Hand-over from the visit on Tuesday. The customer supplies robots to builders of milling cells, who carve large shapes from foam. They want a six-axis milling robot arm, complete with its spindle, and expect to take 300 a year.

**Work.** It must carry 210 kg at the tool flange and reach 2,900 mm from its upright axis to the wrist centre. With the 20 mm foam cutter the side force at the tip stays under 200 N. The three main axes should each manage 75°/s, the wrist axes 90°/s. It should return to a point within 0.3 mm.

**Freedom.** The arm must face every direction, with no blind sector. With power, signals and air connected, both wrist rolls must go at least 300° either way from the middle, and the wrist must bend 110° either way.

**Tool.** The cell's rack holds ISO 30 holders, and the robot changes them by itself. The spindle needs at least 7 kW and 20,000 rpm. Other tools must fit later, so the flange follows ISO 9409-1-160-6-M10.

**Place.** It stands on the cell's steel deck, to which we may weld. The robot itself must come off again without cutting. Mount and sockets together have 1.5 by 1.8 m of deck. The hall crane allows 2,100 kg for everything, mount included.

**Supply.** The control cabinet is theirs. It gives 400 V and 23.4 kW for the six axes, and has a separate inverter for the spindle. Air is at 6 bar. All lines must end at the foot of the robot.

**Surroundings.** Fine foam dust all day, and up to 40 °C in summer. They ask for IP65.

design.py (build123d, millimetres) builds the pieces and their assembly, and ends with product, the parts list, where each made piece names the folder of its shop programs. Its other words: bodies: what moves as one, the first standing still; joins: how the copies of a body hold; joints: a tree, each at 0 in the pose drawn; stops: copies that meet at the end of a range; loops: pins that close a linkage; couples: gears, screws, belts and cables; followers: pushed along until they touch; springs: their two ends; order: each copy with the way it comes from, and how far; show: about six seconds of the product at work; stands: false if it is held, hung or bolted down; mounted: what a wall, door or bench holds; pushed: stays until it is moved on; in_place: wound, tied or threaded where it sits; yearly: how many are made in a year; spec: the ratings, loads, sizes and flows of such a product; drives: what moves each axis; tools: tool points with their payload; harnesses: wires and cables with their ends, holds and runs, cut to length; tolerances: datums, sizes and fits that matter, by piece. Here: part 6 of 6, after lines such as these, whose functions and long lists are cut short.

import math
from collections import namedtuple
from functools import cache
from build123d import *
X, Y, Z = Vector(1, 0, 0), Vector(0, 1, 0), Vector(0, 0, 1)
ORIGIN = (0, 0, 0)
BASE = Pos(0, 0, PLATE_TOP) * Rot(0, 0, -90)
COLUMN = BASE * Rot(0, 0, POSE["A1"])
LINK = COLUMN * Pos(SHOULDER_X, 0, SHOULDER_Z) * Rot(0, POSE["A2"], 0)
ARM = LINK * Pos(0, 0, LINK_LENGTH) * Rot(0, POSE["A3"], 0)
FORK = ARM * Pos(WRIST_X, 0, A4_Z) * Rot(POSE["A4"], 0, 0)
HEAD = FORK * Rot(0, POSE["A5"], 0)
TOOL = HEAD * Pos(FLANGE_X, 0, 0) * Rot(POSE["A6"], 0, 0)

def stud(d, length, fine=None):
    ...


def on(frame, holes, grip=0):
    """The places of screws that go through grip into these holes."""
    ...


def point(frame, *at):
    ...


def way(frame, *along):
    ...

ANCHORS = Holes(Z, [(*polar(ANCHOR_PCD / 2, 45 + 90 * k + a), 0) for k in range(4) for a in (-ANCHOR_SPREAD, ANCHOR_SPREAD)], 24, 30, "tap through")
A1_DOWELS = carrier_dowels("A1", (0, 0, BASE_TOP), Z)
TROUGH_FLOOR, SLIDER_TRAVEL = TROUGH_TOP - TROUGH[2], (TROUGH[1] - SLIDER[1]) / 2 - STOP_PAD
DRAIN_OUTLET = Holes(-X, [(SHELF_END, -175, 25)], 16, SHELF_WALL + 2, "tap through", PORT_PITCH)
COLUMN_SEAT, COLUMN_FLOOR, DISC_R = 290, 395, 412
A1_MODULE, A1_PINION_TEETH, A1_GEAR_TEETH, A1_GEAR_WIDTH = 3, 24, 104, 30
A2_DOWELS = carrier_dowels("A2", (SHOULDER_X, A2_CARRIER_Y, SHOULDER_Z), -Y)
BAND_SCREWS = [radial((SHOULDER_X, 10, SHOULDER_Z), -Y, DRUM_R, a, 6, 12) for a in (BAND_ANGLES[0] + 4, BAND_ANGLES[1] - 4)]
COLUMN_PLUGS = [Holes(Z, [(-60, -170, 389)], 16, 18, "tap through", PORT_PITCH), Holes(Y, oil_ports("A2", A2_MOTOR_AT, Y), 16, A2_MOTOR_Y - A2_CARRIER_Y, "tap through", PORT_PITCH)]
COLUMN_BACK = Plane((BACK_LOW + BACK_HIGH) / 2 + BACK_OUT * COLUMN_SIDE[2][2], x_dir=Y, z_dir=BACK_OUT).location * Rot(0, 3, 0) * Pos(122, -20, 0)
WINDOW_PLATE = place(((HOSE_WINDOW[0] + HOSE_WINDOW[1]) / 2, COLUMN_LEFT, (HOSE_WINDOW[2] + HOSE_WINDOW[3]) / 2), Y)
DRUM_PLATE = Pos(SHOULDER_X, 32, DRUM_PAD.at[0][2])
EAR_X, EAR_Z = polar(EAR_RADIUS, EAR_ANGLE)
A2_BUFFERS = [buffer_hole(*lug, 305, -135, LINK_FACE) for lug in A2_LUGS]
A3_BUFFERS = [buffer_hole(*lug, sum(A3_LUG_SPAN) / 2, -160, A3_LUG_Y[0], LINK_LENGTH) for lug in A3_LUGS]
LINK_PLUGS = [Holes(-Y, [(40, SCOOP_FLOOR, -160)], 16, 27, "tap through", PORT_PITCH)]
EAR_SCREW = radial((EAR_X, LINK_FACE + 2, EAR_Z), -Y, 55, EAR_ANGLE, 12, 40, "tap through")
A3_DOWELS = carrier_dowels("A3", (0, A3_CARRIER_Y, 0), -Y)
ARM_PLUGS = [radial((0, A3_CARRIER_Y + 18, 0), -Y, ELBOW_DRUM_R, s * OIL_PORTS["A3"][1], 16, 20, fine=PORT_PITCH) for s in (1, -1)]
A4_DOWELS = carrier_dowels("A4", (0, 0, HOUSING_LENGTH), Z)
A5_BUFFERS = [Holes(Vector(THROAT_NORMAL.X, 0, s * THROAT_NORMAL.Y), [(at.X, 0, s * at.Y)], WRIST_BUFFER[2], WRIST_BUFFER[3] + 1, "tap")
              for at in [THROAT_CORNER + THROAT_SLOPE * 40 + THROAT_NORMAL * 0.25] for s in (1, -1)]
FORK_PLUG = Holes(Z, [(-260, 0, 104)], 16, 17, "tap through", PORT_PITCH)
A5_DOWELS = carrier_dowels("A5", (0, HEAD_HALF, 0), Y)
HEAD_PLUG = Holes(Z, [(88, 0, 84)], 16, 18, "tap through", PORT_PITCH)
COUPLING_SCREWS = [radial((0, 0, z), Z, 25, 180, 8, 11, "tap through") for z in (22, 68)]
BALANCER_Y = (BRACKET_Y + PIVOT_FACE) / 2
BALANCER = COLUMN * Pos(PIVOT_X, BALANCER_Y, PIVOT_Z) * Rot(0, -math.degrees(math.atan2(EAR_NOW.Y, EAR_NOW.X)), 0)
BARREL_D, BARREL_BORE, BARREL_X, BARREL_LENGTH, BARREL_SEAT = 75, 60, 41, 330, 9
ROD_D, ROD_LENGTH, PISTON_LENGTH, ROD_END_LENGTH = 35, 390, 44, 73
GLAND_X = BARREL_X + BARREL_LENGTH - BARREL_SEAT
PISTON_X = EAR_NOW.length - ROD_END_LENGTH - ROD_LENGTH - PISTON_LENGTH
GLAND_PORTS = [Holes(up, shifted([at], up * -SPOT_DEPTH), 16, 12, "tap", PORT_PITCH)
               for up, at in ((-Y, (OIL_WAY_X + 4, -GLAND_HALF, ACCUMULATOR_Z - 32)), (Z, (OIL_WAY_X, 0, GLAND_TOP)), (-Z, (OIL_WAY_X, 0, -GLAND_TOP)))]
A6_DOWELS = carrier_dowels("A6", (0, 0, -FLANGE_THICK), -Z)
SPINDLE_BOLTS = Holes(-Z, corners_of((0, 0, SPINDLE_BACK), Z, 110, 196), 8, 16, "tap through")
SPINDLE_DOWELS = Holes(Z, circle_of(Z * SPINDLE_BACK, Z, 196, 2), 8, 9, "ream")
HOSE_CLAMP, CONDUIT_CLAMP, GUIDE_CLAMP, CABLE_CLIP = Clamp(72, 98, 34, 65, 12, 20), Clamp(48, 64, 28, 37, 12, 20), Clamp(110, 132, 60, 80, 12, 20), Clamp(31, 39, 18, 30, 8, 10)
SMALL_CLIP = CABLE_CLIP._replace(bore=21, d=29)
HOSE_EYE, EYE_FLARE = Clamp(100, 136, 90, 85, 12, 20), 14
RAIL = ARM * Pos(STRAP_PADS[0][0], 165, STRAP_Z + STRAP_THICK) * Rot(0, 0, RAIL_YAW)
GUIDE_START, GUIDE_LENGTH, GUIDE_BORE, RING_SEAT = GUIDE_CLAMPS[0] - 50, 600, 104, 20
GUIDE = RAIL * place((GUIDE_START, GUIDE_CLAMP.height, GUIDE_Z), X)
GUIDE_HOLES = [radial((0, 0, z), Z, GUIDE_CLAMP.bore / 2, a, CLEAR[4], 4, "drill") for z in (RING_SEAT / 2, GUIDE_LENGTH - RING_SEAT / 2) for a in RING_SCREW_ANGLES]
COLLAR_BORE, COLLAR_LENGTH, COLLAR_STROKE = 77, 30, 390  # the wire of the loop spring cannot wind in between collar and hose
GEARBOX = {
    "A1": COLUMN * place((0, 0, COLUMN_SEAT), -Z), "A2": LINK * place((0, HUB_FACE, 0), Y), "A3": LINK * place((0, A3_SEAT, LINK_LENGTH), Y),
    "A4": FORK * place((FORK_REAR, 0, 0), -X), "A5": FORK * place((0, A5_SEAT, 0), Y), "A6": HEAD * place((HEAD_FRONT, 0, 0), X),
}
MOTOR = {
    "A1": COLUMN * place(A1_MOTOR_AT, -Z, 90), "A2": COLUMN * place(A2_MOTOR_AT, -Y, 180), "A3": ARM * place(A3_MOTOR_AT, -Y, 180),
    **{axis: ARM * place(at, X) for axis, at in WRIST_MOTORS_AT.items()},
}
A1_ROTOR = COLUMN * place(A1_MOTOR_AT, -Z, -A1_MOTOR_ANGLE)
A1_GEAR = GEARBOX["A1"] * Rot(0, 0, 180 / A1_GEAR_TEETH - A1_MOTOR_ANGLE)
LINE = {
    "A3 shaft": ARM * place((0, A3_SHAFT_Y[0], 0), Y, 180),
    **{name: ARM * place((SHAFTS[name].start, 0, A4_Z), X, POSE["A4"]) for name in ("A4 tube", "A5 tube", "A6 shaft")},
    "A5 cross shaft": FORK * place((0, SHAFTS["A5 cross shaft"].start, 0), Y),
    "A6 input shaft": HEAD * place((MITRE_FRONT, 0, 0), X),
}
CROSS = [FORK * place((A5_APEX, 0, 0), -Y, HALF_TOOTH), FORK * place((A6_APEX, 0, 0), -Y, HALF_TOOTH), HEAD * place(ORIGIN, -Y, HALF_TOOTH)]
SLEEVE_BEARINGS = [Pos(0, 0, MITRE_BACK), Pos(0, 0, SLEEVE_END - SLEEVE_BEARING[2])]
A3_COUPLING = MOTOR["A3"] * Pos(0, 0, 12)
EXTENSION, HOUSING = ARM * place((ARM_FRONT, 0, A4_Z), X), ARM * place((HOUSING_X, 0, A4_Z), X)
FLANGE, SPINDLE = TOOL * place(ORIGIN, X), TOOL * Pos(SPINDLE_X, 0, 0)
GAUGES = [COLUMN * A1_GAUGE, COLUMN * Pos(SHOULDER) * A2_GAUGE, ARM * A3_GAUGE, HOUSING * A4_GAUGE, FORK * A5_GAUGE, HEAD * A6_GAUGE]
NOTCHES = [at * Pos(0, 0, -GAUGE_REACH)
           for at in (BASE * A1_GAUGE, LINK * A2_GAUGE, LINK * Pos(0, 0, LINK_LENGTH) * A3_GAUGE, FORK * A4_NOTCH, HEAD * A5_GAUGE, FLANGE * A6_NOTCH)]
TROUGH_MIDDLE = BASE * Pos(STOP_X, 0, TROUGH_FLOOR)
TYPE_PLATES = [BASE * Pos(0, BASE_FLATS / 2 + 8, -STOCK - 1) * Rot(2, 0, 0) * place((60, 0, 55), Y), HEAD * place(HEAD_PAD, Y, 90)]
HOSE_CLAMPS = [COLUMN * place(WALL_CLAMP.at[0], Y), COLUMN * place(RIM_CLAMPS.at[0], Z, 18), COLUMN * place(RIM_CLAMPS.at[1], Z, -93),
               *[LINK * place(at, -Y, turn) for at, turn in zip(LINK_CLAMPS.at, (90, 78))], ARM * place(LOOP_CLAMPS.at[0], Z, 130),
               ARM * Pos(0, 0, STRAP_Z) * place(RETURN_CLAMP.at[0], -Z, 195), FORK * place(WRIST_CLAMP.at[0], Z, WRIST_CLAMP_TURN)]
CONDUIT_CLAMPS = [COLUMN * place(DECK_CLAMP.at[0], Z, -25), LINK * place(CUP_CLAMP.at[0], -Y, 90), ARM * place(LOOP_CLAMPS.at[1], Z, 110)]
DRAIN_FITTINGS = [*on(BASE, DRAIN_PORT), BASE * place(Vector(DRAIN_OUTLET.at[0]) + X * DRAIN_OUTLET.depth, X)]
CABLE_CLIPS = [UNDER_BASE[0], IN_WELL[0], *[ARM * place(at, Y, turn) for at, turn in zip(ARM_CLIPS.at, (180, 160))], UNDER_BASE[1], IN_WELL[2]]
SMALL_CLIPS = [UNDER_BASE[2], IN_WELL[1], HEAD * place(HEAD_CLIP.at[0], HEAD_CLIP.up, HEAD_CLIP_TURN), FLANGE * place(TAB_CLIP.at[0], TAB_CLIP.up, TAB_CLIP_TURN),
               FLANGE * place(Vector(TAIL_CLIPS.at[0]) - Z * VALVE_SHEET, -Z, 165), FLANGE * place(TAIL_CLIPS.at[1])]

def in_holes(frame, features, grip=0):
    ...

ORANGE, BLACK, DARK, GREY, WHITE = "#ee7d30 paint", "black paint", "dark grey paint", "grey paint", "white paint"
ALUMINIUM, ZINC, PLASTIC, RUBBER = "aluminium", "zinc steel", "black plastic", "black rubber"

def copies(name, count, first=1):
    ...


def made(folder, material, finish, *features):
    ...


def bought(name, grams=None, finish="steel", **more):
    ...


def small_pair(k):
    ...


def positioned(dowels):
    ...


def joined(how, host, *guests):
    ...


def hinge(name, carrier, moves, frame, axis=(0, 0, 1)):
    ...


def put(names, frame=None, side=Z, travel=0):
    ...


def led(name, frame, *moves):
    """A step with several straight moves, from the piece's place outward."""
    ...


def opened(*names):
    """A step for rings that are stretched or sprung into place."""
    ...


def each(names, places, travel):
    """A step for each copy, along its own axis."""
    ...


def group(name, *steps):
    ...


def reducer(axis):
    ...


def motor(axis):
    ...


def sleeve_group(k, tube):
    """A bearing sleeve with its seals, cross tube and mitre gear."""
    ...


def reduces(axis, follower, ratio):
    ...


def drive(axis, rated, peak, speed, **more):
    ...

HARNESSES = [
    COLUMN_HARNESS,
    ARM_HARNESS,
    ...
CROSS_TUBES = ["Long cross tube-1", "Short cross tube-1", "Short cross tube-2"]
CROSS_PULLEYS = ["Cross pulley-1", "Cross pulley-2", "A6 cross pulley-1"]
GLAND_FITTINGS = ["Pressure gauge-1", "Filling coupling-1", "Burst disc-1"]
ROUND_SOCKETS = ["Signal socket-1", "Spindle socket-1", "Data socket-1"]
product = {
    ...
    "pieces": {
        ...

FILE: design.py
        "Spring holder": bought("hinged hose clamp 70 with spring cup and M12 stud", 240, "grey plastic", threads=stud(12, HOSE_CLAMP.stud_length)),
        "Loop bracket": made("loop_bracket", "mild steel S235", ZINC),
        "Loop bracket screw": bought("ISO4762 M10x20"),
        "Hose clamp": bought("hinged hose clamp 70 with M12 stud", 210, "grey plastic", threads=stud(12, HOSE_CLAMP.stud_length)),
        "Conduit clamp": bought("hinged hose clamp 48 with M12 stud", 90, PLASTIC, threads=stud(12, CONDUIT_CLAMP.stud_length)),
        "Cable clip": bought("rubber-lined cable clamp 31 with M8 stud", 35, PLASTIC, threads=stud(8, CABLE_CLIP.stud_length)),
        "Small clip": bought("rubber-lined cable clamp 21 with M8 stud", 30, PLASTIC, threads=stud(8, SMALL_CLIP.stud_length)),
        "Wear ring": bought("split wear ring for a 70 mm hose", 80, "dark grey plastic", material="rubber PU"),
        "Hose hanger": made("hose_hanger", "mild steel S235", ZINC),
        "Hose eye": bought("hinged sliding holder with trumpet mouths for a 70 mm hose, M12 stud", 380, PLASTIC, threads=stud(12, HOSE_EYE.stud_length)),
        "Hood front": made("hood_front", "steel DC01", BLACK),
        "Hood front screw": bought("ISO7380 M6x12"),
        "A5 tube liner": made("a5_tube_liner", "structural steel S355", "steel"),
        "Front gear spacer": made("front_gear_spacer", "structural steel S355", "steel"),
    },
    "bodies": {
        "base": ["Mounting plate-1", *copies("Frame beam", 2), *copies("Frame tie", 4), "Base-1", *copies("Anchor bolt", 8), "Base pin-1", "Large diamond pin-6",
            "Base guard-1", *copies("Guard screw", 4), "Tube seal-1", "Motor box-1", "Data box-1", *copies("Box screw", 8), *copies("Box grommet", 2),
            "Earth screw-1", *copies("Lid gasket", 2), *copies("Box lid", 2), *copies("Lid screw", 8), "Resolver board-1", *copies("Board post", 4),
            *copies("Board screw", 4), "Motor socket-1", *copies("Socket screw", 4), *ROUND_SOCKETS, "Air inlet-1", "A1 carrier-1",
            *copies("A1 main bearing", 2), *copies("A1 cycloid disc", 2), *copies("A1 crank", 3), "Large dowel-1", "Large diamond pin-1", "Carrier seal-1",
            *copies("A1 carrier bolt", 12), "Cable clip-1", "Cable clip-5", "Small clip-1", *copies("Stop pad", 2), "Trough lid-1", *copies("Trough screw", 8), "Notch pin-1",
            "Type plate-1", *copies("Drain fitting", 2), "Oil plug-9"],
        "A1 stop": ["Stop slider-1"],
        "column": ["A1 reducer case-1", *copies("Large diamond pin", 2, 2), "Pilot seal-1", *copies("Port seal", 2), *copies("A1 case bolt", 20), "Column-1",
            "Stop finger-1", *copies("Finger bolt", 4), "Gauge bar-1", *copies("Bar screw", 2), "Rear cover-1", "Window plate-1",
            *copies("Column cover screw", 10), "Drum plate-1", *copies("Plate screw", 4, 3), "Rating plate-1", *copies("Thread cap", 3),
            "Cable tube-1", "Motor seal-1", "A1 motor-1", "A1 stator-1", "A1 brake-1", "A1 resolver-1", *copies("A1 motor screw", 4), "A2 carrier-1",
            *copies("A2 main bearing", 2), *copies("A2 cycloid disc", 2), *copies("A2 crank", 3), "A2 motor-1", "A2 stator-1", "A2 brake-1",
            "A2 resolver-1", *copies("A2 motor screw", 4), *copies("A2 carrier bolt", 12), "Shoulder band-1", *copies("Band screw", 2),
            "Balancer bracket-1", *copies("Bracket bolt", 2), "Bracket dowel-1", "Pivot pin-1", "Pin screw-1", *copies("Pivot spacer", 2),
            *copies("Gauge cartridge", 2), *copies("Oil plug", 3), *copies("Hose clamp", 3), "Conduit clamp-1", "Cable clip-2", "Cable clip-6", "Small clip-2"],
        "A1 gear": ["A1 reducer input-1"],
        "arm": [*copies("Large diamond pin", 2, 4), *small_pair(1), *copies("Port seal", 2, 3), "A3 carrier-1", *copies("A3 main bearing", 2),
            *copies("A3 cycloid disc", 2), *copies("A3 crank", 3), *copies("A3 carrier bolt", 6), "Forearm-1", "Arm cap-1", *copies("Hole plug", 2),
            "A3 motor-1", "A3 stator-1", "A3 brake-1", "A3 resolver-1", *copies("A3 motor screw", 4), "A4 motor-1", "A4 stator-1", "A4 brake-1",
            "A4 resolver-1", "A5 motor-1", "A5 stator-1", "A5 brake-1", "A5 resolver-1", "A6 motor-1", "A6 stator-1", "A6 brake-1", "A6 resolver-1",
            *copies("Wrist motor screw", 4), *copies("Belt motor screw", 8), *copies("Motor belt", 2), "Bridge bearing outer-1", "Arm extension-1", *copies("Extension screw", 20),
            "Wrist housing-1", *copies("Housing screw", 20), *copies("A4 carrier bolt", 12), "A4 carrier-1", *copies("A4 main bearing", 2),
            *copies("A4 cycloid disc", 2), *copies("A4 crank", 3), *copies("Gauge cartridge", 2, 3), *copies("Oil plug", 2, 5),
            "Stop block-1", *copies("Stop bolt", 2), "Large dowel-2", "Gauge block-1", *copies("Block screw", 2), "Gauge bar-2", *copies("Bar screw", 2, 3),
            *copies("Blanking screw", 2, 3),
            "Rear strap-1", "Front strap-1", *copies("Strap bolt", 4), "Hose rail-1", *copies("Guide clamp", 2), *copies("Clamp nut", 2),
            *copies("Clamp nut", 2, 3), *copies("Clamp nut", 3, 6), "Hose hanger-1", "Hose eye-1", "Guide tube-1", *copies("Guide ring", 2), *copies("Guide screw", 4),
            "Return spring-1", "Loop spring-1", "Spring holder-1", "Loop bracket-1", *copies("Loop bracket screw", 2), *copies("Hose clamp", 2, 6), "Conduit clamp-3",
            *copies("Cable clip", 2, 3), *copies("Wear ring", 3)],
        "collar": ["Spring collar-1"],
        "head": [*small_pair(2), "A5 carrier-1", *copies("A5 main bearing", 2), *copies("A5 cycloid disc", 2), *copies("A5 crank", 3),
            *copies("A5 carrier bolt", 6), "Wrist head-1", "Head bearing outer-1", "Head seal-1", "Cross shaft seal-1", "Web bearing outer-1", "Web circlip-1", "A6 reducer case-1", "A6 pilot seal-1",
            *copies("A6 case bolt", 12), "Gauge angle-1", "Clip plate-1", "Small clip-3", *copies("Angle bolt", 4), "Notch pin-5", "Type plate-2", "Gauge cartridge-6", "Oil plug-8"],
        "tool": [*small_pair(3), *small_pair(4), *copies("Small dowel", 2, 5), "Notch pin-6", "A6 carrier-1", *copies("A6 main bearing", 2), *copies("A6 cycloid disc", 2), *copies("A6 crank", 3),
            "Tool flange-1", *copies("Flange bolt", 12), "Flange dowel-1", "Spindle adapter-1", *copies("Adapter screw", 6), "Spindle saddle-1",
            *copies("Saddle screw", 4), "Spindle housing-1", *copies("Spindle screw", 4), "Valve plate-1",
            *copies("Valve plate screw", 4), "Valve block-1", "Air regulator-1", "Sensor box-1", *copies("Unit screw", 6), *copies("Small clip", 3, 4),
            "Clip tab-1", *copies("Tab screw", 2)],
        "A1 rotor": ["A1 rotor-1", "A1 pinion-1", "Pinion washer-1", "Pinion screw-1"],
        "link": ["A2 reducer case-1", "Link arm-1", *copies("A2 case bolt", 24), "A3 reducer case-1", *copies("A3 case bolt", 24), "Cup cover-1",
            *copies("Cup screw", 8), "Pin screw-2", "Rod end ring-1", "Ear pin-1", *copies("Ear spacer", 2), "Oil plug-4", *copies("Hose clamp", 2, 4),
            "Conduit clamp-2", *copies("Buffer", 4), *copies("Notch pin", 2, 2), *copies("Blanking screw", 2)],
        "A2 rotor": ["A2 reducer input-1", "A2 rotor-1"],
        "A3 rotor": ["A3 reducer input-1", "A3 rotor-1", "A3 shaft-1", *copies("A3 key", 2), "A3 coupling-1", *copies("Coupling screw", 2)],
        "A4 rotor": ["A4 rotor-1", "A4 motor pulley-1"],
        "A5 rotor": ["A5 rotor-1", "A5 motor pulley-1"],
        "A6 shaft": ["A6 rotor-1", *copies("Shaft thrust bearing", 2), "Front gear spacer-1", "Long gear spacer-1", "A6 shaft-1", "Long key-1", "A6 shaft key-1",
            "Circlip-1", "A6 driving gear-1"],
        "A4 tube": ["A4 tube-1", *copies("A4 tube key", 2), "A4 tube pulley-1", *copies("Large needle bearing", 2), "Bridge bearing inner-1",
            "Large shaft seal-1", "Large steady bearing-1", "A4 reducer input-1"],
        "A5 tube": ["A5 tube-1", *copies("A5 tube key", 2), "A5 tube pulley-1", "Small needle bearing-1", "Small shaft seal-1", "Small steady bearing-1", "Snap ring-1",
            "A5 tube liner-1", "Gear thrust bearing-1", "A5 driving gear-1"],
        "fork": ["A4 reducer case-1", *copies("A4 case bolt", 20), "Wrist fork-1", *copies("Bearing sleeve", 3), *copies("Sleeve screw", 12),
            *copies("Sleeve bearing outer", 6), "A5 belt-1", "A6 belt-1", "A5 tension roller-1", "A5 roller screw-1", "A6 tension roller-1",
            "A6 roller screw-1", "Belt cover-1", *copies("Cover screw", 5), "Clamp lug-1", *copies("Lug screw", 3), "Hose clamp-8", "Clamp nut-5",
            "A5 reducer case-1", *copies("A5 case bolt", 20), "A5 cap-1",
            "A4 pilot seal-1", "Small needle bearing-2", *copies("Sleeve seal", 3), *copies("Sleeve ring", 3), "Cover gasket-1", *copies("Cap screw", 3),
            "Head bearing inner-1", "Gauge cartridge-5", "Oil plug-7", "Notch pin-4", "Gauge plate-1", *copies("Plate screw", 2), *copies("Wrist buffer", 2)],
        "A5 root": [*copies("Sleeve bearing inner", 2), "Long cross tube-1", *copies("Cross tube key", 2), "Cross gear-1", "Cross pulley-1", "End cap-1"],
        "A6 root": [*copies("Sleeve bearing inner", 2, 3), "Short cross tube-1", *copies("Cross tube key", 2, 3), "Cross gear-2", "Cross pulley-2", "End cap-2"],
        "A6 cross": [*copies("Sleeve bearing inner", 2, 5), "Short cross tube-2", *copies("Cross tube key", 2, 5), "Cross gear-3", "A6 cross pulley-1",
            "Small needle bearing-3", "Small shaft seal-2"],
        "A5 cross": ["A5 cross shaft-1", *copies("A5 cross key", 2), "A5 cross pulley-1", "A5 reducer input-1"],
        "A6 input": ["A6 input shaft-1", "A6 input key-1", "Long key-2", "Circlip-2", "A6 input gear-1", "Short gear spacer-1", "Web bearing inner-1", "A6 reducer input-1"],
        "spindle": ["Spindle shaft-1", "Tool holder-1", "Cutter-1"],
        "cylinder": ["Pivot block-1", *copies("Pivot bush", 2), "Barrel-1", *copies("Barrel seal", 2), "Gland block-1", "Rod guide-1", *copies("Tie rod", 4),
            *copies("Tie nut", 4), *copies("Accumulator", 2), *GLAND_FITTINGS, "Breather-1", *copies("Hood post", 4), "Balancer hood-1",
            *copies("Hood rib", 4), "Hood band-1", "Hood eye-1", "Hood end-1", *copies("Hood screw", 4), "Hood front-1", *copies("Hood front screw", 4)],
        "rod": ["Piston-1", "Piston seal-1", *copies("Piston ring", 2), "Piston washer-1", "Piston screw-1", "Piston rod-1", "Rod end-1"],
    },
    "joins": [
        # MAG fillet welds
        *joined("weld", "Mounting plate-1", *copies("Frame beam", 2), *copies("Frame tie", 4)),
        *joined("weld", "Hose rail-1", "Rear strap-1", "Front strap-1"),
        *joined("weld", "Rear strap-1", "Hose hanger-1"),
        *joined("weld", "Balancer hood-1", "Hood end-1", *copies("Hood rib", 4), "Hood band-1"),
        *joined("weld", "Hood band-1", "Hood eye-1"),
        *joined("press", "Mounting plate-1", "Base pin-1", "Large diamond pin-6"),
        *joined("press", "Base-1", "Tube seal-1"),
        *joined("press", "Column-1", "Cable tube-1"),
        *joined("press", "Bracket dowel-1", "Column-1", "Balancer bracket-1"),
        *joined("press", "Base-1", "Large dowel-1", "Large diamond pin-1"),
        *joined("press", "Column-1", *copies("Large diamond pin", 2, 2)),
        *joined("press", "Forearm-1", *copies("Large diamond pin", 2, 4)),
        *[join for k, host in enumerate(("Wrist housing-1", "Wrist head-1", "Tool flange-1", "Spindle saddle-1"), 1) for join in joined("press", host, *small_pair(k))],
        *joined("press", "Spindle adapter-1", *copies("Small dowel", 2, 5)),
        # The grommets' membranes close round the bundles, and are drawn open
        *joined("press", "Motor box-1", "Box grommet-1"),
        *joined("press", "Data box-1", "Box grommet-2"),
        *joined("press", "A1 rotor-1", "A1 pinion-1"),
        *joined("press", "Forearm-1", "Arm cap-1", *copies("Hole plug", 2)),
        # Taper bushes, drawn as one with their pulleys, clamp these and come off by two screws
        *joined("press", "A4 rotor-1", "A4 motor pulley-1"),
        *joined("press", "A5 rotor-1", "A5 motor pulley-1"),
        *joined("press", "A5 tube-1", "A5 tube pulley-1"),
        *joined("press", "A5 cross shaft-1", "A5 cross pulley-1"),
        # Anaerobic retaining compound
        *joined("glue", "A5 tube-1", "A5 tube liner-1"),
        *joined("glue", "A6 input shaft-1", "A6 input gear-1"),
        # Keyed hubs go on warm, up to a shoulder, a retaining ring or the floor of their seat
        *[[pulley, tube, "press"] for pulley, tube in zip(CROSS_PULLEYS, CROSS_TUBES)],
        *joined("press", "A4 tube-1", "A4 tube pulley-1", "Bridge bearing inner-1", "A4 reducer input-1", *copies("Large needle bearing", 2), "Large steady bearing-1", "Large shaft seal-1"),
        *joined("press", "A5 tube-1", "A5 driving gear-1", "Small needle bearing-1", "Small steady bearing-1", "Small shaft seal-1"),
        *joined("press", "Wrist fork-1", "Small needle bearing-2"),
        *joined("press", "A6 shaft-1", "A6 driving gear-1"),
        *[join for k, tube in enumerate(CROSS_TUBES) for join in joined("press", tube, f"Cross gear-{k + 1}", *copies("Sleeve bearing inner", 2, 2 * k + 1))],
        *[join for k in range(3) for join in joined("press", f"Bearing sleeve-{k + 1}", *copies("Sleeve bearing outer", 2, 2 * k + 1), f"Sleeve seal-{k + 1}")],
        *joined("press", "Short cross tube-2", "Small needle bearing-3", "Small shaft seal-2"),
        *[[cap, tube, "press"] for cap, tube in zip(copies("End cap", 2), CROSS_TUBES)],
        *joined("press", "A5 cross shaft-1", "A5 reducer input-1"),
        *joined("press", "A5 reducer case-1", "A5 cap-1"),
        *joined("press", "Wrist head-1", "Head bearing outer-1", "Web bearing outer-1", "Head seal-1", "Cross shaft seal-1"),
        # This ring floats on the sleeve with a push fit, and its balls hold it
        *joined("press", "Bearing sleeve-3", "Head bearing inner-1"),
        *joined("press", "A6 input shaft-1", "Web bearing inner-1"),
        *joined("press", "Tool flange-1", "Flange dowel-1"),
        # The drawbar pulls the holder's taper tight, and the collet closes on the cutter; both let go again
        *joined("press", "Tool holder-1", "Spindle shaft-1", "Cutter-1"),
        *joined("press", "Pivot block-1", *copies("Pivot bush", 2)),
        *joined("press", "Gland block-1", "Rod guide-1"),
        *joined("press", "Forearm-1", "Large dowel-2"),
        *[[pin, host, "press"] for pin, host in zip(copies("Notch pin", 6), ("Base-1", "Link arm-1", "Link arm-1", "A4 reducer case-1", "Wrist head-1", "Tool flange-1"))],
        # Polyurethane adhesive
        *joined("glue", "Base-1", *copies("Stop pad", 2)),
        # Acrylic adhesive film
        *[[label, host, "glue"] for label, host in (("Rating plate-1", "Column-1"), ("Type plate-1", "Base-1"), ("Type plate-2", "Wrist head-1"))],
        *joined("clamp", "Guide tube-1", *copies("Guide clamp", 2)),
        *joined("clamp", "Loop spring-1", "Spring holder-1"),
    ],

    "joints": [
        hinge("A1", "base", "column", COLUMN * Pos(0, 0, COLUMN_SEAT)),
        hinge("A2", "column", "link", LINK, Y),
        hinge("A3", "link", "arm", GEARBOX["A3"]),
        hinge("A4", "arm", "fork", GEARBOX["A4"], -Z),
        hinge("A5", "fork", "head", HEAD, Y),
        hinge("A6", "head", "tool", GEARBOX["A6"]),
        hinge("spindle", "tool", "spindle", SPINDLE, -Z),
        hinge("A1 gear", "column", "A1 gear", A1_GEAR, -Z),
        hinge("A1 rotor", "column", "A1 rotor", A1_ROTOR, -Z),
        hinge("A2 rotor", "column", "A2 rotor", MOTOR["A2"], -Z),
        hinge("A3 rotor", "arm", "A3 rotor", MOTOR["A3"], -Z),
        hinge("A4 tube", "arm", "A4 tube", LINE["A4 tube"]),
        hinge("A4 rotor", "arm", "A4 rotor", MOTOR["A4"]),
        hinge("A5 cross", "fork", "A5 cross", GEARBOX["A5"]),
        hinge("A5 root", "fork", "A5 root", CROSS[0] * SLEEVE_BEARINGS[0], -Z),
        # The A5 tube runs in the A4 tube, and the A6 shaft in the A5 tube; their turns are counted from the fork
        hinge("A5 tube", "fork", "A5 tube", GEARBOX["A4"], -Z),
        hinge("A5 rotor", "arm", "A5 rotor", MOTOR["A5"]),
        hinge("A6 input", "head", "A6 input", GEARBOX["A6"]),
        hinge("A6 cross", "head", "A6 cross", CROSS[2] * SLEEVE_BEARINGS[0]),
        hinge("A6 root", "fork", "A6 root", CROSS[1] * SLEEVE_BEARINGS[0]),
        hinge("A6 shaft", "fork", "A6 shaft", GEARBOX["A4"]),
        hinge("balancer", "column", "cylinder", BALANCER, Y) | {"range": [-10, 26]},
        {"name": "piston", "type": "slide", "on": "cylinder", "moves": "rod", "at": point(BALANCER, GLAND_X, 0, 0), "axis": way(BALANCER, *X),
         "range": [BARREL_X - PISTON_X, BARREL_X + BARREL_LENGTH - PISTON_LENGTH - PISTON_X]},
        {"name": "A1 stop", "type": "slide", "on": "base", "moves": "A1 stop", "at": point(TROUGH_MIDDLE, *ORIGIN), "axis": way(BASE, *Y), "range": [-SLIDER_TRAVEL, SLIDER_TRAVEL]},
        {"name": "collar", "type": "slide", "on": "arm", "moves": "collar", "at": point(GUIDE, 0, 0, RING_SEAT + COLLAR_LENGTH / 2), "axis": way(GUIDE, *Z), "range": [0, COLLAR_STROKE]},
    ],
    "stops": [{"joint": "A1 stop", "at": s * SLIDER_TRAVEL, "between": ["Stop slider-1", pad]} for s, pad in zip((1, -1), copies("Stop pad", 2))]
    + [{"joint": "collar", "at": at, "between": ["Spring collar-1", end_ring]} for at, end_ring in zip((0, COLLAR_STROKE), copies("Guide ring", 2))],
    "springs": [{"copy": "Return spring-1", "from": ["collar", point(GUIDE, 0, 0, RING_SEAT + COLLAR_LENGTH)], "to": ["arm", point(GUIDE, 0, 0, GUIDE_LENGTH - RING_SEAT)]}],
    "followers": [{"joint": "A1 stop", "between": ["Stop slider-1", "Stop finger-1"], "pushed": True}],
    "loops": [{"between": ["rod", "link"], "at": point(LINK, EAR_X, BALANCER_Y, EAR_Z), "axis": way(LINK, *Y)}],
    # Turning A4 also turns the A5 and A6 motors, and A5 the A6 motor, one for one; the tension rollers spin with their belts
    "couples": [
        reduces("A1", "A1 gear", -48),
        {"follows": "A1 rotor", "drive": "A1 gear", "ratio": -A1_GEAR_TEETH / A1_PINION_TEETH, "between": ["A1 pinion-1", "A1 reducer input-1"]},
        reduces("A2", "A2 rotor", -215),
        reduces("A3", "A3 rotor", 215),
        reduces("A4", "A4 tube", -180),
        {"follows": "A4 rotor", "drive": "A4 tube", "between": ["A4 motor pulley-1", "A4 tube pulley-1"], "belt": "Motor belt-1"},
        reduces("A5", "A5 cross", 165),
        {"follows": "A5 root", "drive": "A5 cross", "between": ["Cross pulley-1", "A5 cross pulley-1"], "belt": "A5 belt-1"},
        {"follows": "A5 tube", "drive": "A5 root", "ratio": -1, "between": ["A5 driving gear-1", "Cross gear-1"]},
        {"follows": "A5 rotor", "drive": "A5 tube", "between": ["A5 motor pulley-1", "A5 tube pulley-1"], "belt": "Motor belt-2"},
        reduces("A6", "A6 input", 100),
        {"follows": "A6 cross", "drive": "A6 input", "ratio": -1, "between": ["Cross gear-3", "A6 input gear-1"]},
        {"follows": "A6 root", "drive": "A6 cross", "between": CROSS_PULLEYS[1:], "belt": "A6 belt-1"},
        {"follows": "A6 shaft", "drive": "A6 root", "ratio": -1, "between": ["A6 driving gear-1", "Cross gear-2"]},
    ],
    # Motor torque x ratio x 0.85, held to the reducer's rating. The counterbalance takes the weight of the arms off A2.
    "drives": [
        drive("A1", 4900, 12000, 86),
        drive("A2", 5450, 14000, 84),
        drive("A3", 4900, 12000, 84),
        drive("A4", 1200, 2400, 100),
        drive("A5", 1200, 2400, 110) | {"with": "A4"},
        drive("A6", 650, 1300, 184) | {"with": "A4"},
        {"joint": "spindle", "by": ["Spindle housing-1", "Spindle shaft-1"], "rated": 6.4, "peak": 8, "speed": 144000},
    ],
    "tools": [{"on": "Tool flange-1", "at": point(TOOL, *ORIGIN), "payload_kg": 210}],
    # Every screw and nut goes on with thread locker. The A2, A3 and A6 motors slide off their keys, to be changed alone.
    "order": [
        # The A1 reducer goes on with the column turned over; the robot is then built and wired on a stand that is open below
        group("foot", put("Base-1"), put(["Tube seal-1", "Large dowel-1", "Large diamond pin-1"], BASE, Z, 200), put(["Stop slider-1", *copies("Stop pad", 2)], BASE, Z, 150),
              put("Trough lid-1", BASE, Z, 120), put(copies("Trough screw", 8), BASE, Z, 120), put("Base guard-1", BASE, Z, 250),
              put([*copies("Guard screw", 4), "Notch pin-1"], BASE, Z, 30), put(["Cable clip-1", "Cable clip-5", "Small clip-1"], BASE, -Z, 100),
              *each([*copies("Drain fitting", 2), "Oil plug-9"], DRAIN_FITTINGS + on(BASE, DRAIN_OUTLET), 30)),
        group("A1 reducer", put(reducer("A1")), opened("Pilot seal-1"), put("Carrier seal-1", BASE, -Z, 20)),
        group("turret", put("Column-1"), put("Cable tube-1", COLUMN, -Z, 150), put("@A1 reducer", COLUMN, -Z, 300), put(copies("A1 case bolt", 20), COLUMN, -Z, 220),
              put("Stop finger-1", COLUMN, -Z, 150), put(copies("Finger bolt", 4), COLUMN, -Z, 220)),
        put("@foot"),
        put("@turret", BASE, Z, 250),
        put(copies("A1 carrier bolt", 12), BASE, -Z, 220),
        group("A1 drive", put(motor("A1")), put("A1 pinion-1", COLUMN, -Z, 60), put("Pinion washer-1", COLUMN, -Z, 20), put("Pinion screw-1", COLUMN, -Z, 40)),
        put("Motor seal-1", COLUMN, Z, 700),
        put("@A1 drive", COLUMN, Z, 700),
        put(copies("A1 motor screw", 4), COLUMN, Z, 600),
        # Link arm
        group("link", put("Link arm-1"), put(reducer("A2"), LINK, Y, 150), put(copies("A2 case bolt", 24), LINK, Y, 120), put(reducer("A3"), LINK, Y, 150), put(copies("A3 case bolt", 24), LINK, Y, 120),
              put(copies("Port seal", 4), LINK, Y, 20), *each(copies("Buffer", 4), in_holes(LINK, A2_BUFFERS + A3_BUFFERS), 30), *each(copies("Notch pin", 2, 2), NOTCHES[1:], 20)),
        put(copies("Large diamond pin", 2, 2), COLUMN, -Y, 50),
        put("@link", LINK, -Y, 500),
        put(copies("A2 carrier bolt", 12), COLUMN, Y, 320),
        *each(copies("Oil plug", 3), in_holes(COLUMN, COLUMN_PLUGS), 40),
        put(motor("A2"), COLUMN, Y, 320),
        put(copies("A2 motor screw", 4), COLUMN, Y, 320),
        put("Shoulder band-1", COLUMN, X, 100),
        *each(copies("Band screw", 2), in_holes(COLUMN, BAND_SCREWS), 30),
        # Forearm
        group("forearm", put("Forearm-1"), put([*copies("Large diamond pin", 2, 4), "Large dowel-2", *copies("Hole plug", 2)], ARM, -Y, 50), put("Stop block-1", ARM, -Y, 40),
              put(copies("Stop bolt", 2), ARM, -Y, 100), put("Gauge block-1", ARM, -Y, 40), put(copies("Block screw", 2), ARM, -Y, 50)),
        put("@forearm", ARM, Y, 200),
        put(copies("A3 carrier bolt", 6), ARM, -Y, 320),
        put("Cup cover-1", ARM, -Y, 150),
        put(copies("Cup screw", 8), ARM, -Y, 150),
        group("A3 shaft", put("A3 shaft-1"), put(copies("A3 key", 2), LINE["A3 shaft"], X, 30)),
        group("A3 drive", put(motor("A3")), put("A3 coupling-1", ARM, -Y, 80), put("@A3 shaft", ARM, -Y, 60), *each(copies("Coupling screw", 2), in_holes(A3_COUPLING, COUPLING_SCREWS), 20)),
        put("@A3 drive", ARM, Y, 320),
        put(copies("A3 motor screw", 4), ARM, Y, 300),
        # Wrist, on the bench. Each belt goes on together with its second pulley
        group("A6 input", put("A6 input shaft-1"), opened("Circlip-2"), put(["Web bearing outer-1", "Web bearing inner-1"], HEAD, -X, 60), put("Short gear spacer-1", HEAD, -X, 40),
              put(["A6 input key-1", "Long key-2"], LINE["A6 input shaft"], X, 30)),
        group("A6 reducer", put(reducer("A6")), opened("A6 pilot seal-1")),
        group("flange", put("Tool flange-1"), put(small_pair(3), HEAD, -X, 20), put("Notch pin-6", NOTCHES[5], Z, 20)),
        group("head", put("Wrist head-1"), put("@A6 input", HEAD, X, 150), opened("Web circlip-1"), led("A6 input gear-1", HEAD, (-32, 0, 0), (0, -140, 0)),
              put("Head seal-1", HEAD, -Y, 50), put("Cross shaft seal-1", HEAD, Y, 20), put(["Head bearing outer-1", "Head bearing inner-1"], HEAD, -Y, 40),
              put("@A6 reducer", HEAD, X, 60), put(["Gauge angle-1", "Clip plate-1"], HEAD, X, 40), put([*copies("A6 case bolt", 12), *copies("Angle bolt", 4)], HEAD, X, 70), put("Notch pin-5", NOTCHES[4], Z, 20),
              put("@flange", HEAD, X, 40), put(copies("Flange bolt", 12), HEAD, X, 70)),
        sleeve_group(0, CROSS_TUBES[0]),
        sleeve_group(1, CROSS_TUBES[1]),
        sleeve_group(2, CROSS_TUBES[2]),
        group("A6 line", put("A6 shaft-1"), opened("Circlip-1"), put("A6 shaft key-1", LINE["A6 shaft"], X, 30), put("A6 driving gear-1", ARM, X, 80),
              put("Long gear spacer-1", ARM, -X, 1320), put("Shaft thrust bearing-2", ARM, -X, 1320), put("Front gear spacer-1", ARM, X, 60), put("Shaft thrust bearing-1", ARM, X, 30)),
        # A long piloted mandrel presses each steady bearing home; a spare key clocks the liner until its compound has set
        group("A5 line", put("A5 tube-1"), put("Small steady bearing-1", ARM, -X, 620), put("A5 tube liner-1", ARM, -X, 60), put("Small shaft seal-1", ARM, X, 30),
              put("Small needle bearing-1", ARM, X, 30), opened("Snap ring-1"), put("A5 tube key-2", LINE["A5 tube"], X, 30), put("A5 driving gear-1", ARM, X, 50)),
        group("shafts", put("A4 tube-1"), put("Large steady bearing-1", ARM, -X, 620), put("Large needle bearing-1", ARM, -X, 30), put("Large needle bearing-2", ARM, X, 30), put("Large shaft seal-1", ARM, X, 30),
              put("A4 tube key-2", LINE["A4 tube"], X, 30), put(reducer("A4"), ARM, X, 80), opened("A4 pilot seal-1"), put("Gear thrust bearing-1", ARM, X, 20), put("@A5 line", ARM, X, 1200), put("@A6 line", ARM, X, 1320)),
        group("A5 cross", put("A5 cross shaft-1"), put("A5 cross key-2", LINE["A5 cross shaft"], X, 30), put(reducer("A5"), FORK, Y, 60)),
        group("tube", put("Arm extension-1"), put("Wrist housing-1", ARM, X, 40), put(copies("Housing screw", 20), ARM, X, 140), put(small_pair(1), ARM, X, 20)),
        group("wrist", put("Wrist fork-1"), put("Small needle bearing-2", FORK, -X, 200), *each(copies("Wrist buffer", 2), in_holes(FORK, A5_BUFFERS), 20),
              put("@shafts", FORK, -X, 200), put(copies("A4 case bolt", 20), FORK, -X, 70), put("Notch pin-4", NOTCHES[3], Z, 20), put("@head", FORK, X, 240),
              put("@sleeve 1", FORK, -Y, 150), put("@sleeve 2", FORK, -Y, 150), put("@sleeve 3", FORK, -Y, 150), put(copies("Sleeve screw", 12), FORK, -Y, 80),
              put(small_pair(2), FORK, Y, 60), put("@A5 cross", FORK, Y, 320), put(copies("A5 case bolt", 20), FORK, Y, 60), put(copies("A5 carrier bolt", 6), FORK, Y, 110),
              put(["Small needle bearing-3", *copies("End cap", 2)], FORK, -Y, 50), put("Small shaft seal-2", FORK, -Y, 50), put(CROSS_PULLEYS, FORK, -Y, 60), {"put": ["A6 belt-1"], "in_place": "wound"},
              led("A5 cross key-1", LINE["A5 cross shaft"], (5, 0, 0), (0, 0, -60)), put("A5 cross pulley-1", FORK, -Y, 40), {"put": ["A5 belt-1"], "in_place": "wound"}, put("A5 cap-1", FORK, Y, 50),
              put(["A5 tension roller-1", "A6 tension roller-1"], FORK, -Y, 70), put(["A5 roller screw-1", "A6 roller screw-1"], FORK, -Y, 90),
              put("Cover gasket-1", FORK, -Y, 40), put("Belt cover-1", FORK, -Y, 40), put(copies("Cover screw", 5), FORK, -Y, 50), put("@tube", ARM, -X, 1200), put(copies("A4 carrier bolt", 12), ARM, -X, 400)),
        put("@wrist", ARM, X, 900),
        *[led(name, EXTENSION * Rot(0, 0, 18 * k + 9), (0, 0, 31), (60, 0, 0)) for k, name in enumerate(copies("Extension screw", 20))],
        # Wrist motors
        put(["Bridge bearing outer-1", "Bridge bearing inner-1"], ARM, -X, 140),
        led("A4 tube key-1", LINE["A4 tube"], (5, 0, 0), (0, 0, -140)),
        put("A4 tube pulley-1", ARM, -X, 120),
        led("A5 tube key-1", LINE["A5 tube"], (5, 0, 0), (0, 0, -100)),
        put("A5 tube pulley-1", ARM, -X, 100),
        put("Long key-1", LINE["A6 shaft"], X, 30),
        group("A4 drive", put(motor("A4")), put("A4 motor pulley-1", ARM, X, 50)),
        group("A5 drive", put(motor("A5")), put("A5 motor pulley-1", ARM, X, 70)),
        put("@A4 drive", ARM, -X, 120),
        put("@A5 drive", ARM, -X, 120),
        # Each belt hangs on its motor's pulley and slides onto the tube's, which has no flanges; its tension is measured through the seat of the A6 motor
        {"put": copies("Motor belt", 2), "in_place": "wound"},
        put(copies("Belt motor screw", 8), ARM, -X, 240),
        put(motor("A6"), ARM, -X, 240),
        put(copies("Wrist motor screw", 4), ARM, -X, 240),
        put("Arm cap-1", ARM, Y, 30),
        # Counterbalance
        group("piston", put("Piston rod-1"), put("Piston-1", BALANCER, -X, 40), put("Piston washer-1", BALANCER, -X, 40), put("Piston screw-1", BALANCER, -X, 80), opened("Piston seal-1", *copies("Piston ring", 2))),
        group("barrel", put("Barrel-1"), opened(*copies("Barrel seal", 2))),
        group("gland", put("Gland block-1"), put("Rod guide-1", BALANCER, -X, 60), *each(GLAND_FITTINGS, in_holes(BALANCER, GLAND_PORTS), 30),
              put("Hood front-1", BALANCER, -X, 20), put(copies("Hood front screw", 4), BALANCER, -X, 20), put(copies("Accumulator", 2), BALANCER, -X, 40)),
        group("hood", put("Balancer hood-1"), put("Hood end-1", BALANCER, -X, 20), put(copies("Hood rib", 2), BALANCER, Y, 20), put(copies("Hood rib", 2, 3), BALANCER, -Y, 20),
              put("Hood band-1", BALANCER, Z, 110), put("Hood eye-1", BALANCER, Z, 20)),
        group("balancer", put("Pivot block-1"), put("Pivot bush-1", BALANCER, -Y, 60), put("Pivot bush-2", BALANCER, Y, 60), put("Breather-1", BALANCER, -Z, 20), put("@barrel", BALANCER, X, 40),
              put("@piston", BALANCER, X, 320), put(copies("Tie rod", 4), BALANCER, X, 40), put("@gland", BALANCER, X, 400), put(copies("Tie nut", 4), BALANCER, X, 40),
              put(["Rod end-1", "Rod end ring-1"], BALANCER, X, 50), put(copies("Hood post", 4), BALANCER, -X, 30), put("@hood", BALANCER, -X, 540), put(copies("Hood screw", 4), BALANCER, -X, 30),
              put("Pivot spacer-1", BALANCER, Y, 100), put("Pivot spacer-2", BALANCER, -Y, 100)),
        led("@balancer", BALANCER, (-110, 0, 110), (0, 0, 400)),
        put("Balancer bracket-1", COLUMN, -Y, 80),
        put(["Bracket dowel-1", *copies("Bracket bolt", 2)], COLUMN, -Y, 100),
        put("Pivot pin-1", COLUMN, -Y, 380),
        put("Pin screw-1", COLUMN, Z, 80),
        put(copies("Ear spacer", 2), BALANCER, Z, 80),
        put("Ear pin-1", LINK, -Y, 260),
        put("Pin screw-2", LINK, EAR_SCREW.up, 45),
        # Small fittings
        *each(copies("Gauge bar", 2), GAUGES[1::2], 20),
        put(copies("Bar screw", 2), GAUGES[1], Z, 35),
        put(copies("Bar screw", 2, 3), GAUGES[3], Z, 35),
        *each(copies("Gauge cartridge", 6), GAUGES, 55),
        put("Gauge plate-1", FORK, Y, 20),
        put(copies("Plate screw", 2), FORK, Y, 20),
        *each(["Rear cover-1", "Window plate-1", "Drum plate-1"], [COLUMN * at for at in (COLUMN_BACK, WINDOW_PLATE, DRUM_PLATE)], 20),
        put(copies("Column cover screw", 6), COLUMN * COLUMN_BACK, Z, 20),
        put(copies("Column cover screw", 4, 7), COLUMN, Y, 20),
        put(copies("Plate screw", 4, 3), COLUMN, Z, 20),
        put(["Rating plate-1", *copies("Thread cap", 3)], COLUMN, Y, 20),
        *each(copies("Type plate", 2), TYPE_PLATES, 10),
        put(copies("Blanking screw", 2), LINK, -Y, 20),
        put(copies("Blanking screw", 2, 3), ARM, Y, 20),
        put(copies("Cap screw", 3), FORK, Y, 20),
        *each(copies("Oil plug", 5, 4), in_holes(LINK, LINK_PLUGS) + in_holes(ARM, ARM_PLUGS) + on(FORK, FORK_PLUG) + on(HEAD, HEAD_PLUG), 25),
        # Spindle
        put("Flange dowel-1", TOOL, X, 30),
        put("Spindle adapter-1", TOOL, X, 40),
        put(copies("Adapter screw", 6), TOOL, X, 60),
        put(copies("Small dowel", 2, 5), TOOL, X, 20),
        put("Spindle saddle-1", TOOL, X, 30),
        put([*copies("Saddle screw", 4), *small_pair(4)], TOOL, X, 60),
        put(["Spindle housing-1", "Spindle shaft-1"], TOOL, X, 40),
        *[led(name, FLANGE, (0, 0, -36), (0, math.copysign(150, at[1]), 0)) for name, at in zip(copies("Spindle screw", 4), SPINDLE_BOLTS.at)],
        group("tool", put("Tool holder-1"), put("Cutter-1", TOOL, -Z, 60)),
        put("@tool", TOOL, -Z, 100),
        put("Clip tab-1", FLANGE, -Z, 30),
        put(copies("Tab screw", 2), FLANGE, Y, 150),
        group("valves", put("Valve plate-1"), put(["Valve block-1", "Air regulator-1", "Sensor box-1", "Small clip-6"], TOOL, X, 40), put([*copies("Unit screw", 6), "Small clip-5"], TOOL, -X, 30)),
        put("@valves", TOOL, -Y, 60),
        put(copies("Valve plate screw", 4), TOOL, -X, 40),
        # Hose guides
        group("rail", put("Hose rail-1"), put(["Rear strap-1", "Front strap-1"], ARM, -Z, 30), put("Hose clamp-7", ARM, -Z, 30), put("Clamp nut-6", ARM, Z, 30),
              put("Hose hanger-1", ARM, -Z, 30), put(["Hose eye-1", "Spring holder-1"], RAIL, -Y, 30), put(copies("Clamp nut", 2, 7), RAIL, Y, 30),
              put(copies("Guide clamp", 2), RAIL, Y, 40), put(copies("Clamp nut", 2), RAIL, -Y, 30), put("Guide tube-1", GUIDE, Z, 620),
              put("Guide ring-2", GUIDE, Z, 40), put("Return spring-1", GUIDE, -Z, 620), put("Spring collar-1", GUIDE, -Z, 210), put("Guide ring-1", GUIDE, -Z, 40),
              *each(copies("Guide screw", 4), in_holes(GUIDE, GUIDE_HOLES), 20)),
        put("@rail", ARM, Z, 150),
        put(copies("Strap bolt", 4), ARM, Z, 30),
        {"put": ["Loop spring-1"], "in_place": "threaded"},
        group("lug", put("Clamp lug-1"), put("Hose clamp-8", FORK, Z, 30), put("Clamp nut-5", FORK, -Z, 30)),
        put("@lug", FORK, -Y, 30),
        put(copies("Lug screw", 3), FORK, -Y, 50),
        group("loop", put("Loop bracket-1"), put(["Hose clamp-6", "Conduit clamp-3"], ARM, Z, 30), put(copies("Clamp nut", 2, 3), ARM, -Z, 30)),
        put("@loop", ARM, -Y, 60),
        put(copies("Loop bracket screw", 2), ARM, -Y, 40),
        *each(copies("Hose clamp", 5), HOSE_CLAMPS, 25),
        *each(copies("Conduit clamp", 2), CONDUIT_CLAMPS, 25),
        *each([*copies("Cable clip", 3, 2), "Cable clip-6", *copies("Small clip", 3, 2)], [*CABLE_CLIPS[1:4], CABLE_CLIPS[5], *SMALL_CLIPS[1:4]], 20),
        # Connector boxes; the lids go on after the wiring
        put(["Motor box-1", "Data box-1"], BASE, Z, 40),
        put([*copies("Box screw", 8), *copies("Box grommet", 2)], BASE, Z, 150),
        put(copies("Board post", 4), BASE, Z, 150),
        put("Resolver board-1", BASE, Z, 130),
        put(copies("Board screw", 4), BASE, Z, 130),
        put(["Motor socket-1", *ROUND_SOCKETS, "Air inlet-1", "Earth screw-1"], BASE, -X, 50),
        put(copies("Socket screw", 4), BASE, -X, 50),
        put(copies("Lid gasket", 2), BASE, Z, 40),
        put(copies("Box lid", 2), BASE, Z, 40),
        put(copies("Lid screw", 8), BASE, Z, 30),
        opened(*copies("Wear ring", 3)),
        # The wired robot is set on its plate
        group("plate", put("Mounting plate-1"), put(copies("Frame beam", 2), BASE, -Z, 100), put(copies("Frame tie", 4), BASE, -Z, 100), put(["Base pin-1", "Large diamond pin-6"], BASE, Z, 60)),
        put("@plate", BASE, -Z, 100),
        *[led(name, BASE, (0, 0, 75), Vector(at) * 0.8) for name, at in zip(copies("Anchor bolt", 8), ANCHORS.at)],
    ],
    # The dowel holes lie within the freedom of their diamond pins
    "tolerances": {
        "Base": positioned(A1_DOWELS), "Column": positioned(A2_DOWELS), "Forearm": positioned(A3_DOWELS), "Wrist housing": positioned(A4_DOWELS),
        "Wrist head": positioned(A5_DOWELS), "Tool flange": positioned(A6_DOWELS), "Spindle saddle": positioned(SPINDLE_DOWELS),
    },
    "harnesses": HARNESSES,
    "show": [
        {"move": {"A1": 19, "A2": 0, "A3": 3, "A4": 21, "A5": -2, "A6": -16, "spindle": 720}, "seconds": 0.8},
        {"move": {"A1": 0, "A2": -2, "A3": 6, "A4": 1, "A5": -4, "A6": -1, "spindle": 1440}, "seconds": 0.7, "steady": True},
        {"move": {"A1": -19, "A2": 3, "A3": -2, "A4": -13, "A5": -4, "A6": 9, "spindle": 2160}, "seconds": 0.7, "steady": True},
        {"move": {"A1": -15, "A2": 18, "A3": -24, "A4": -11, "A5": 4, "A6": 9, "spindle": 2880}, "seconds": 0.8},
        {"move": {"A1": 0, "A2": 14, "A3": -17, "A4": 0, "A5": 3, "A6": 1, "spindle": 3600}, "seconds": 0.7, "steady": True},
        {"move": {"A1": 16, "A2": 15, "A3": -20, "A4": 22, "A5": 5, "A6": -17, "spindle": 4320}, "seconds": 0.7, "steady": True},
        {"move": {"A1": 8, "A2": -12, "A3": 0, "A4": 8, "A5": -10, "A6": -6, "spindle": 5040}, "seconds": 1},
        {"move": {"A1": 0, "A2": 0, "A3": 0, "A4": 0, "A5": 0, "A6": 0, "spindle": 5400}, "seconds": 0.8},
    ],
    # The frame is welded to the platform of the cell
    "stands": False,
    "mounted": [*copies("Frame beam", 2), *copies("Frame tie", 4)],
    # 1280 kg of robot, and estimates of 545 kg for plate and frame and 65 kg for spindle and hose pack
    "spec": {"grams": 1890000, "volts": 400, "watts": 23400, "ip": 65, "mates": [["Tool flange-1", "PCD 160"]]},
}
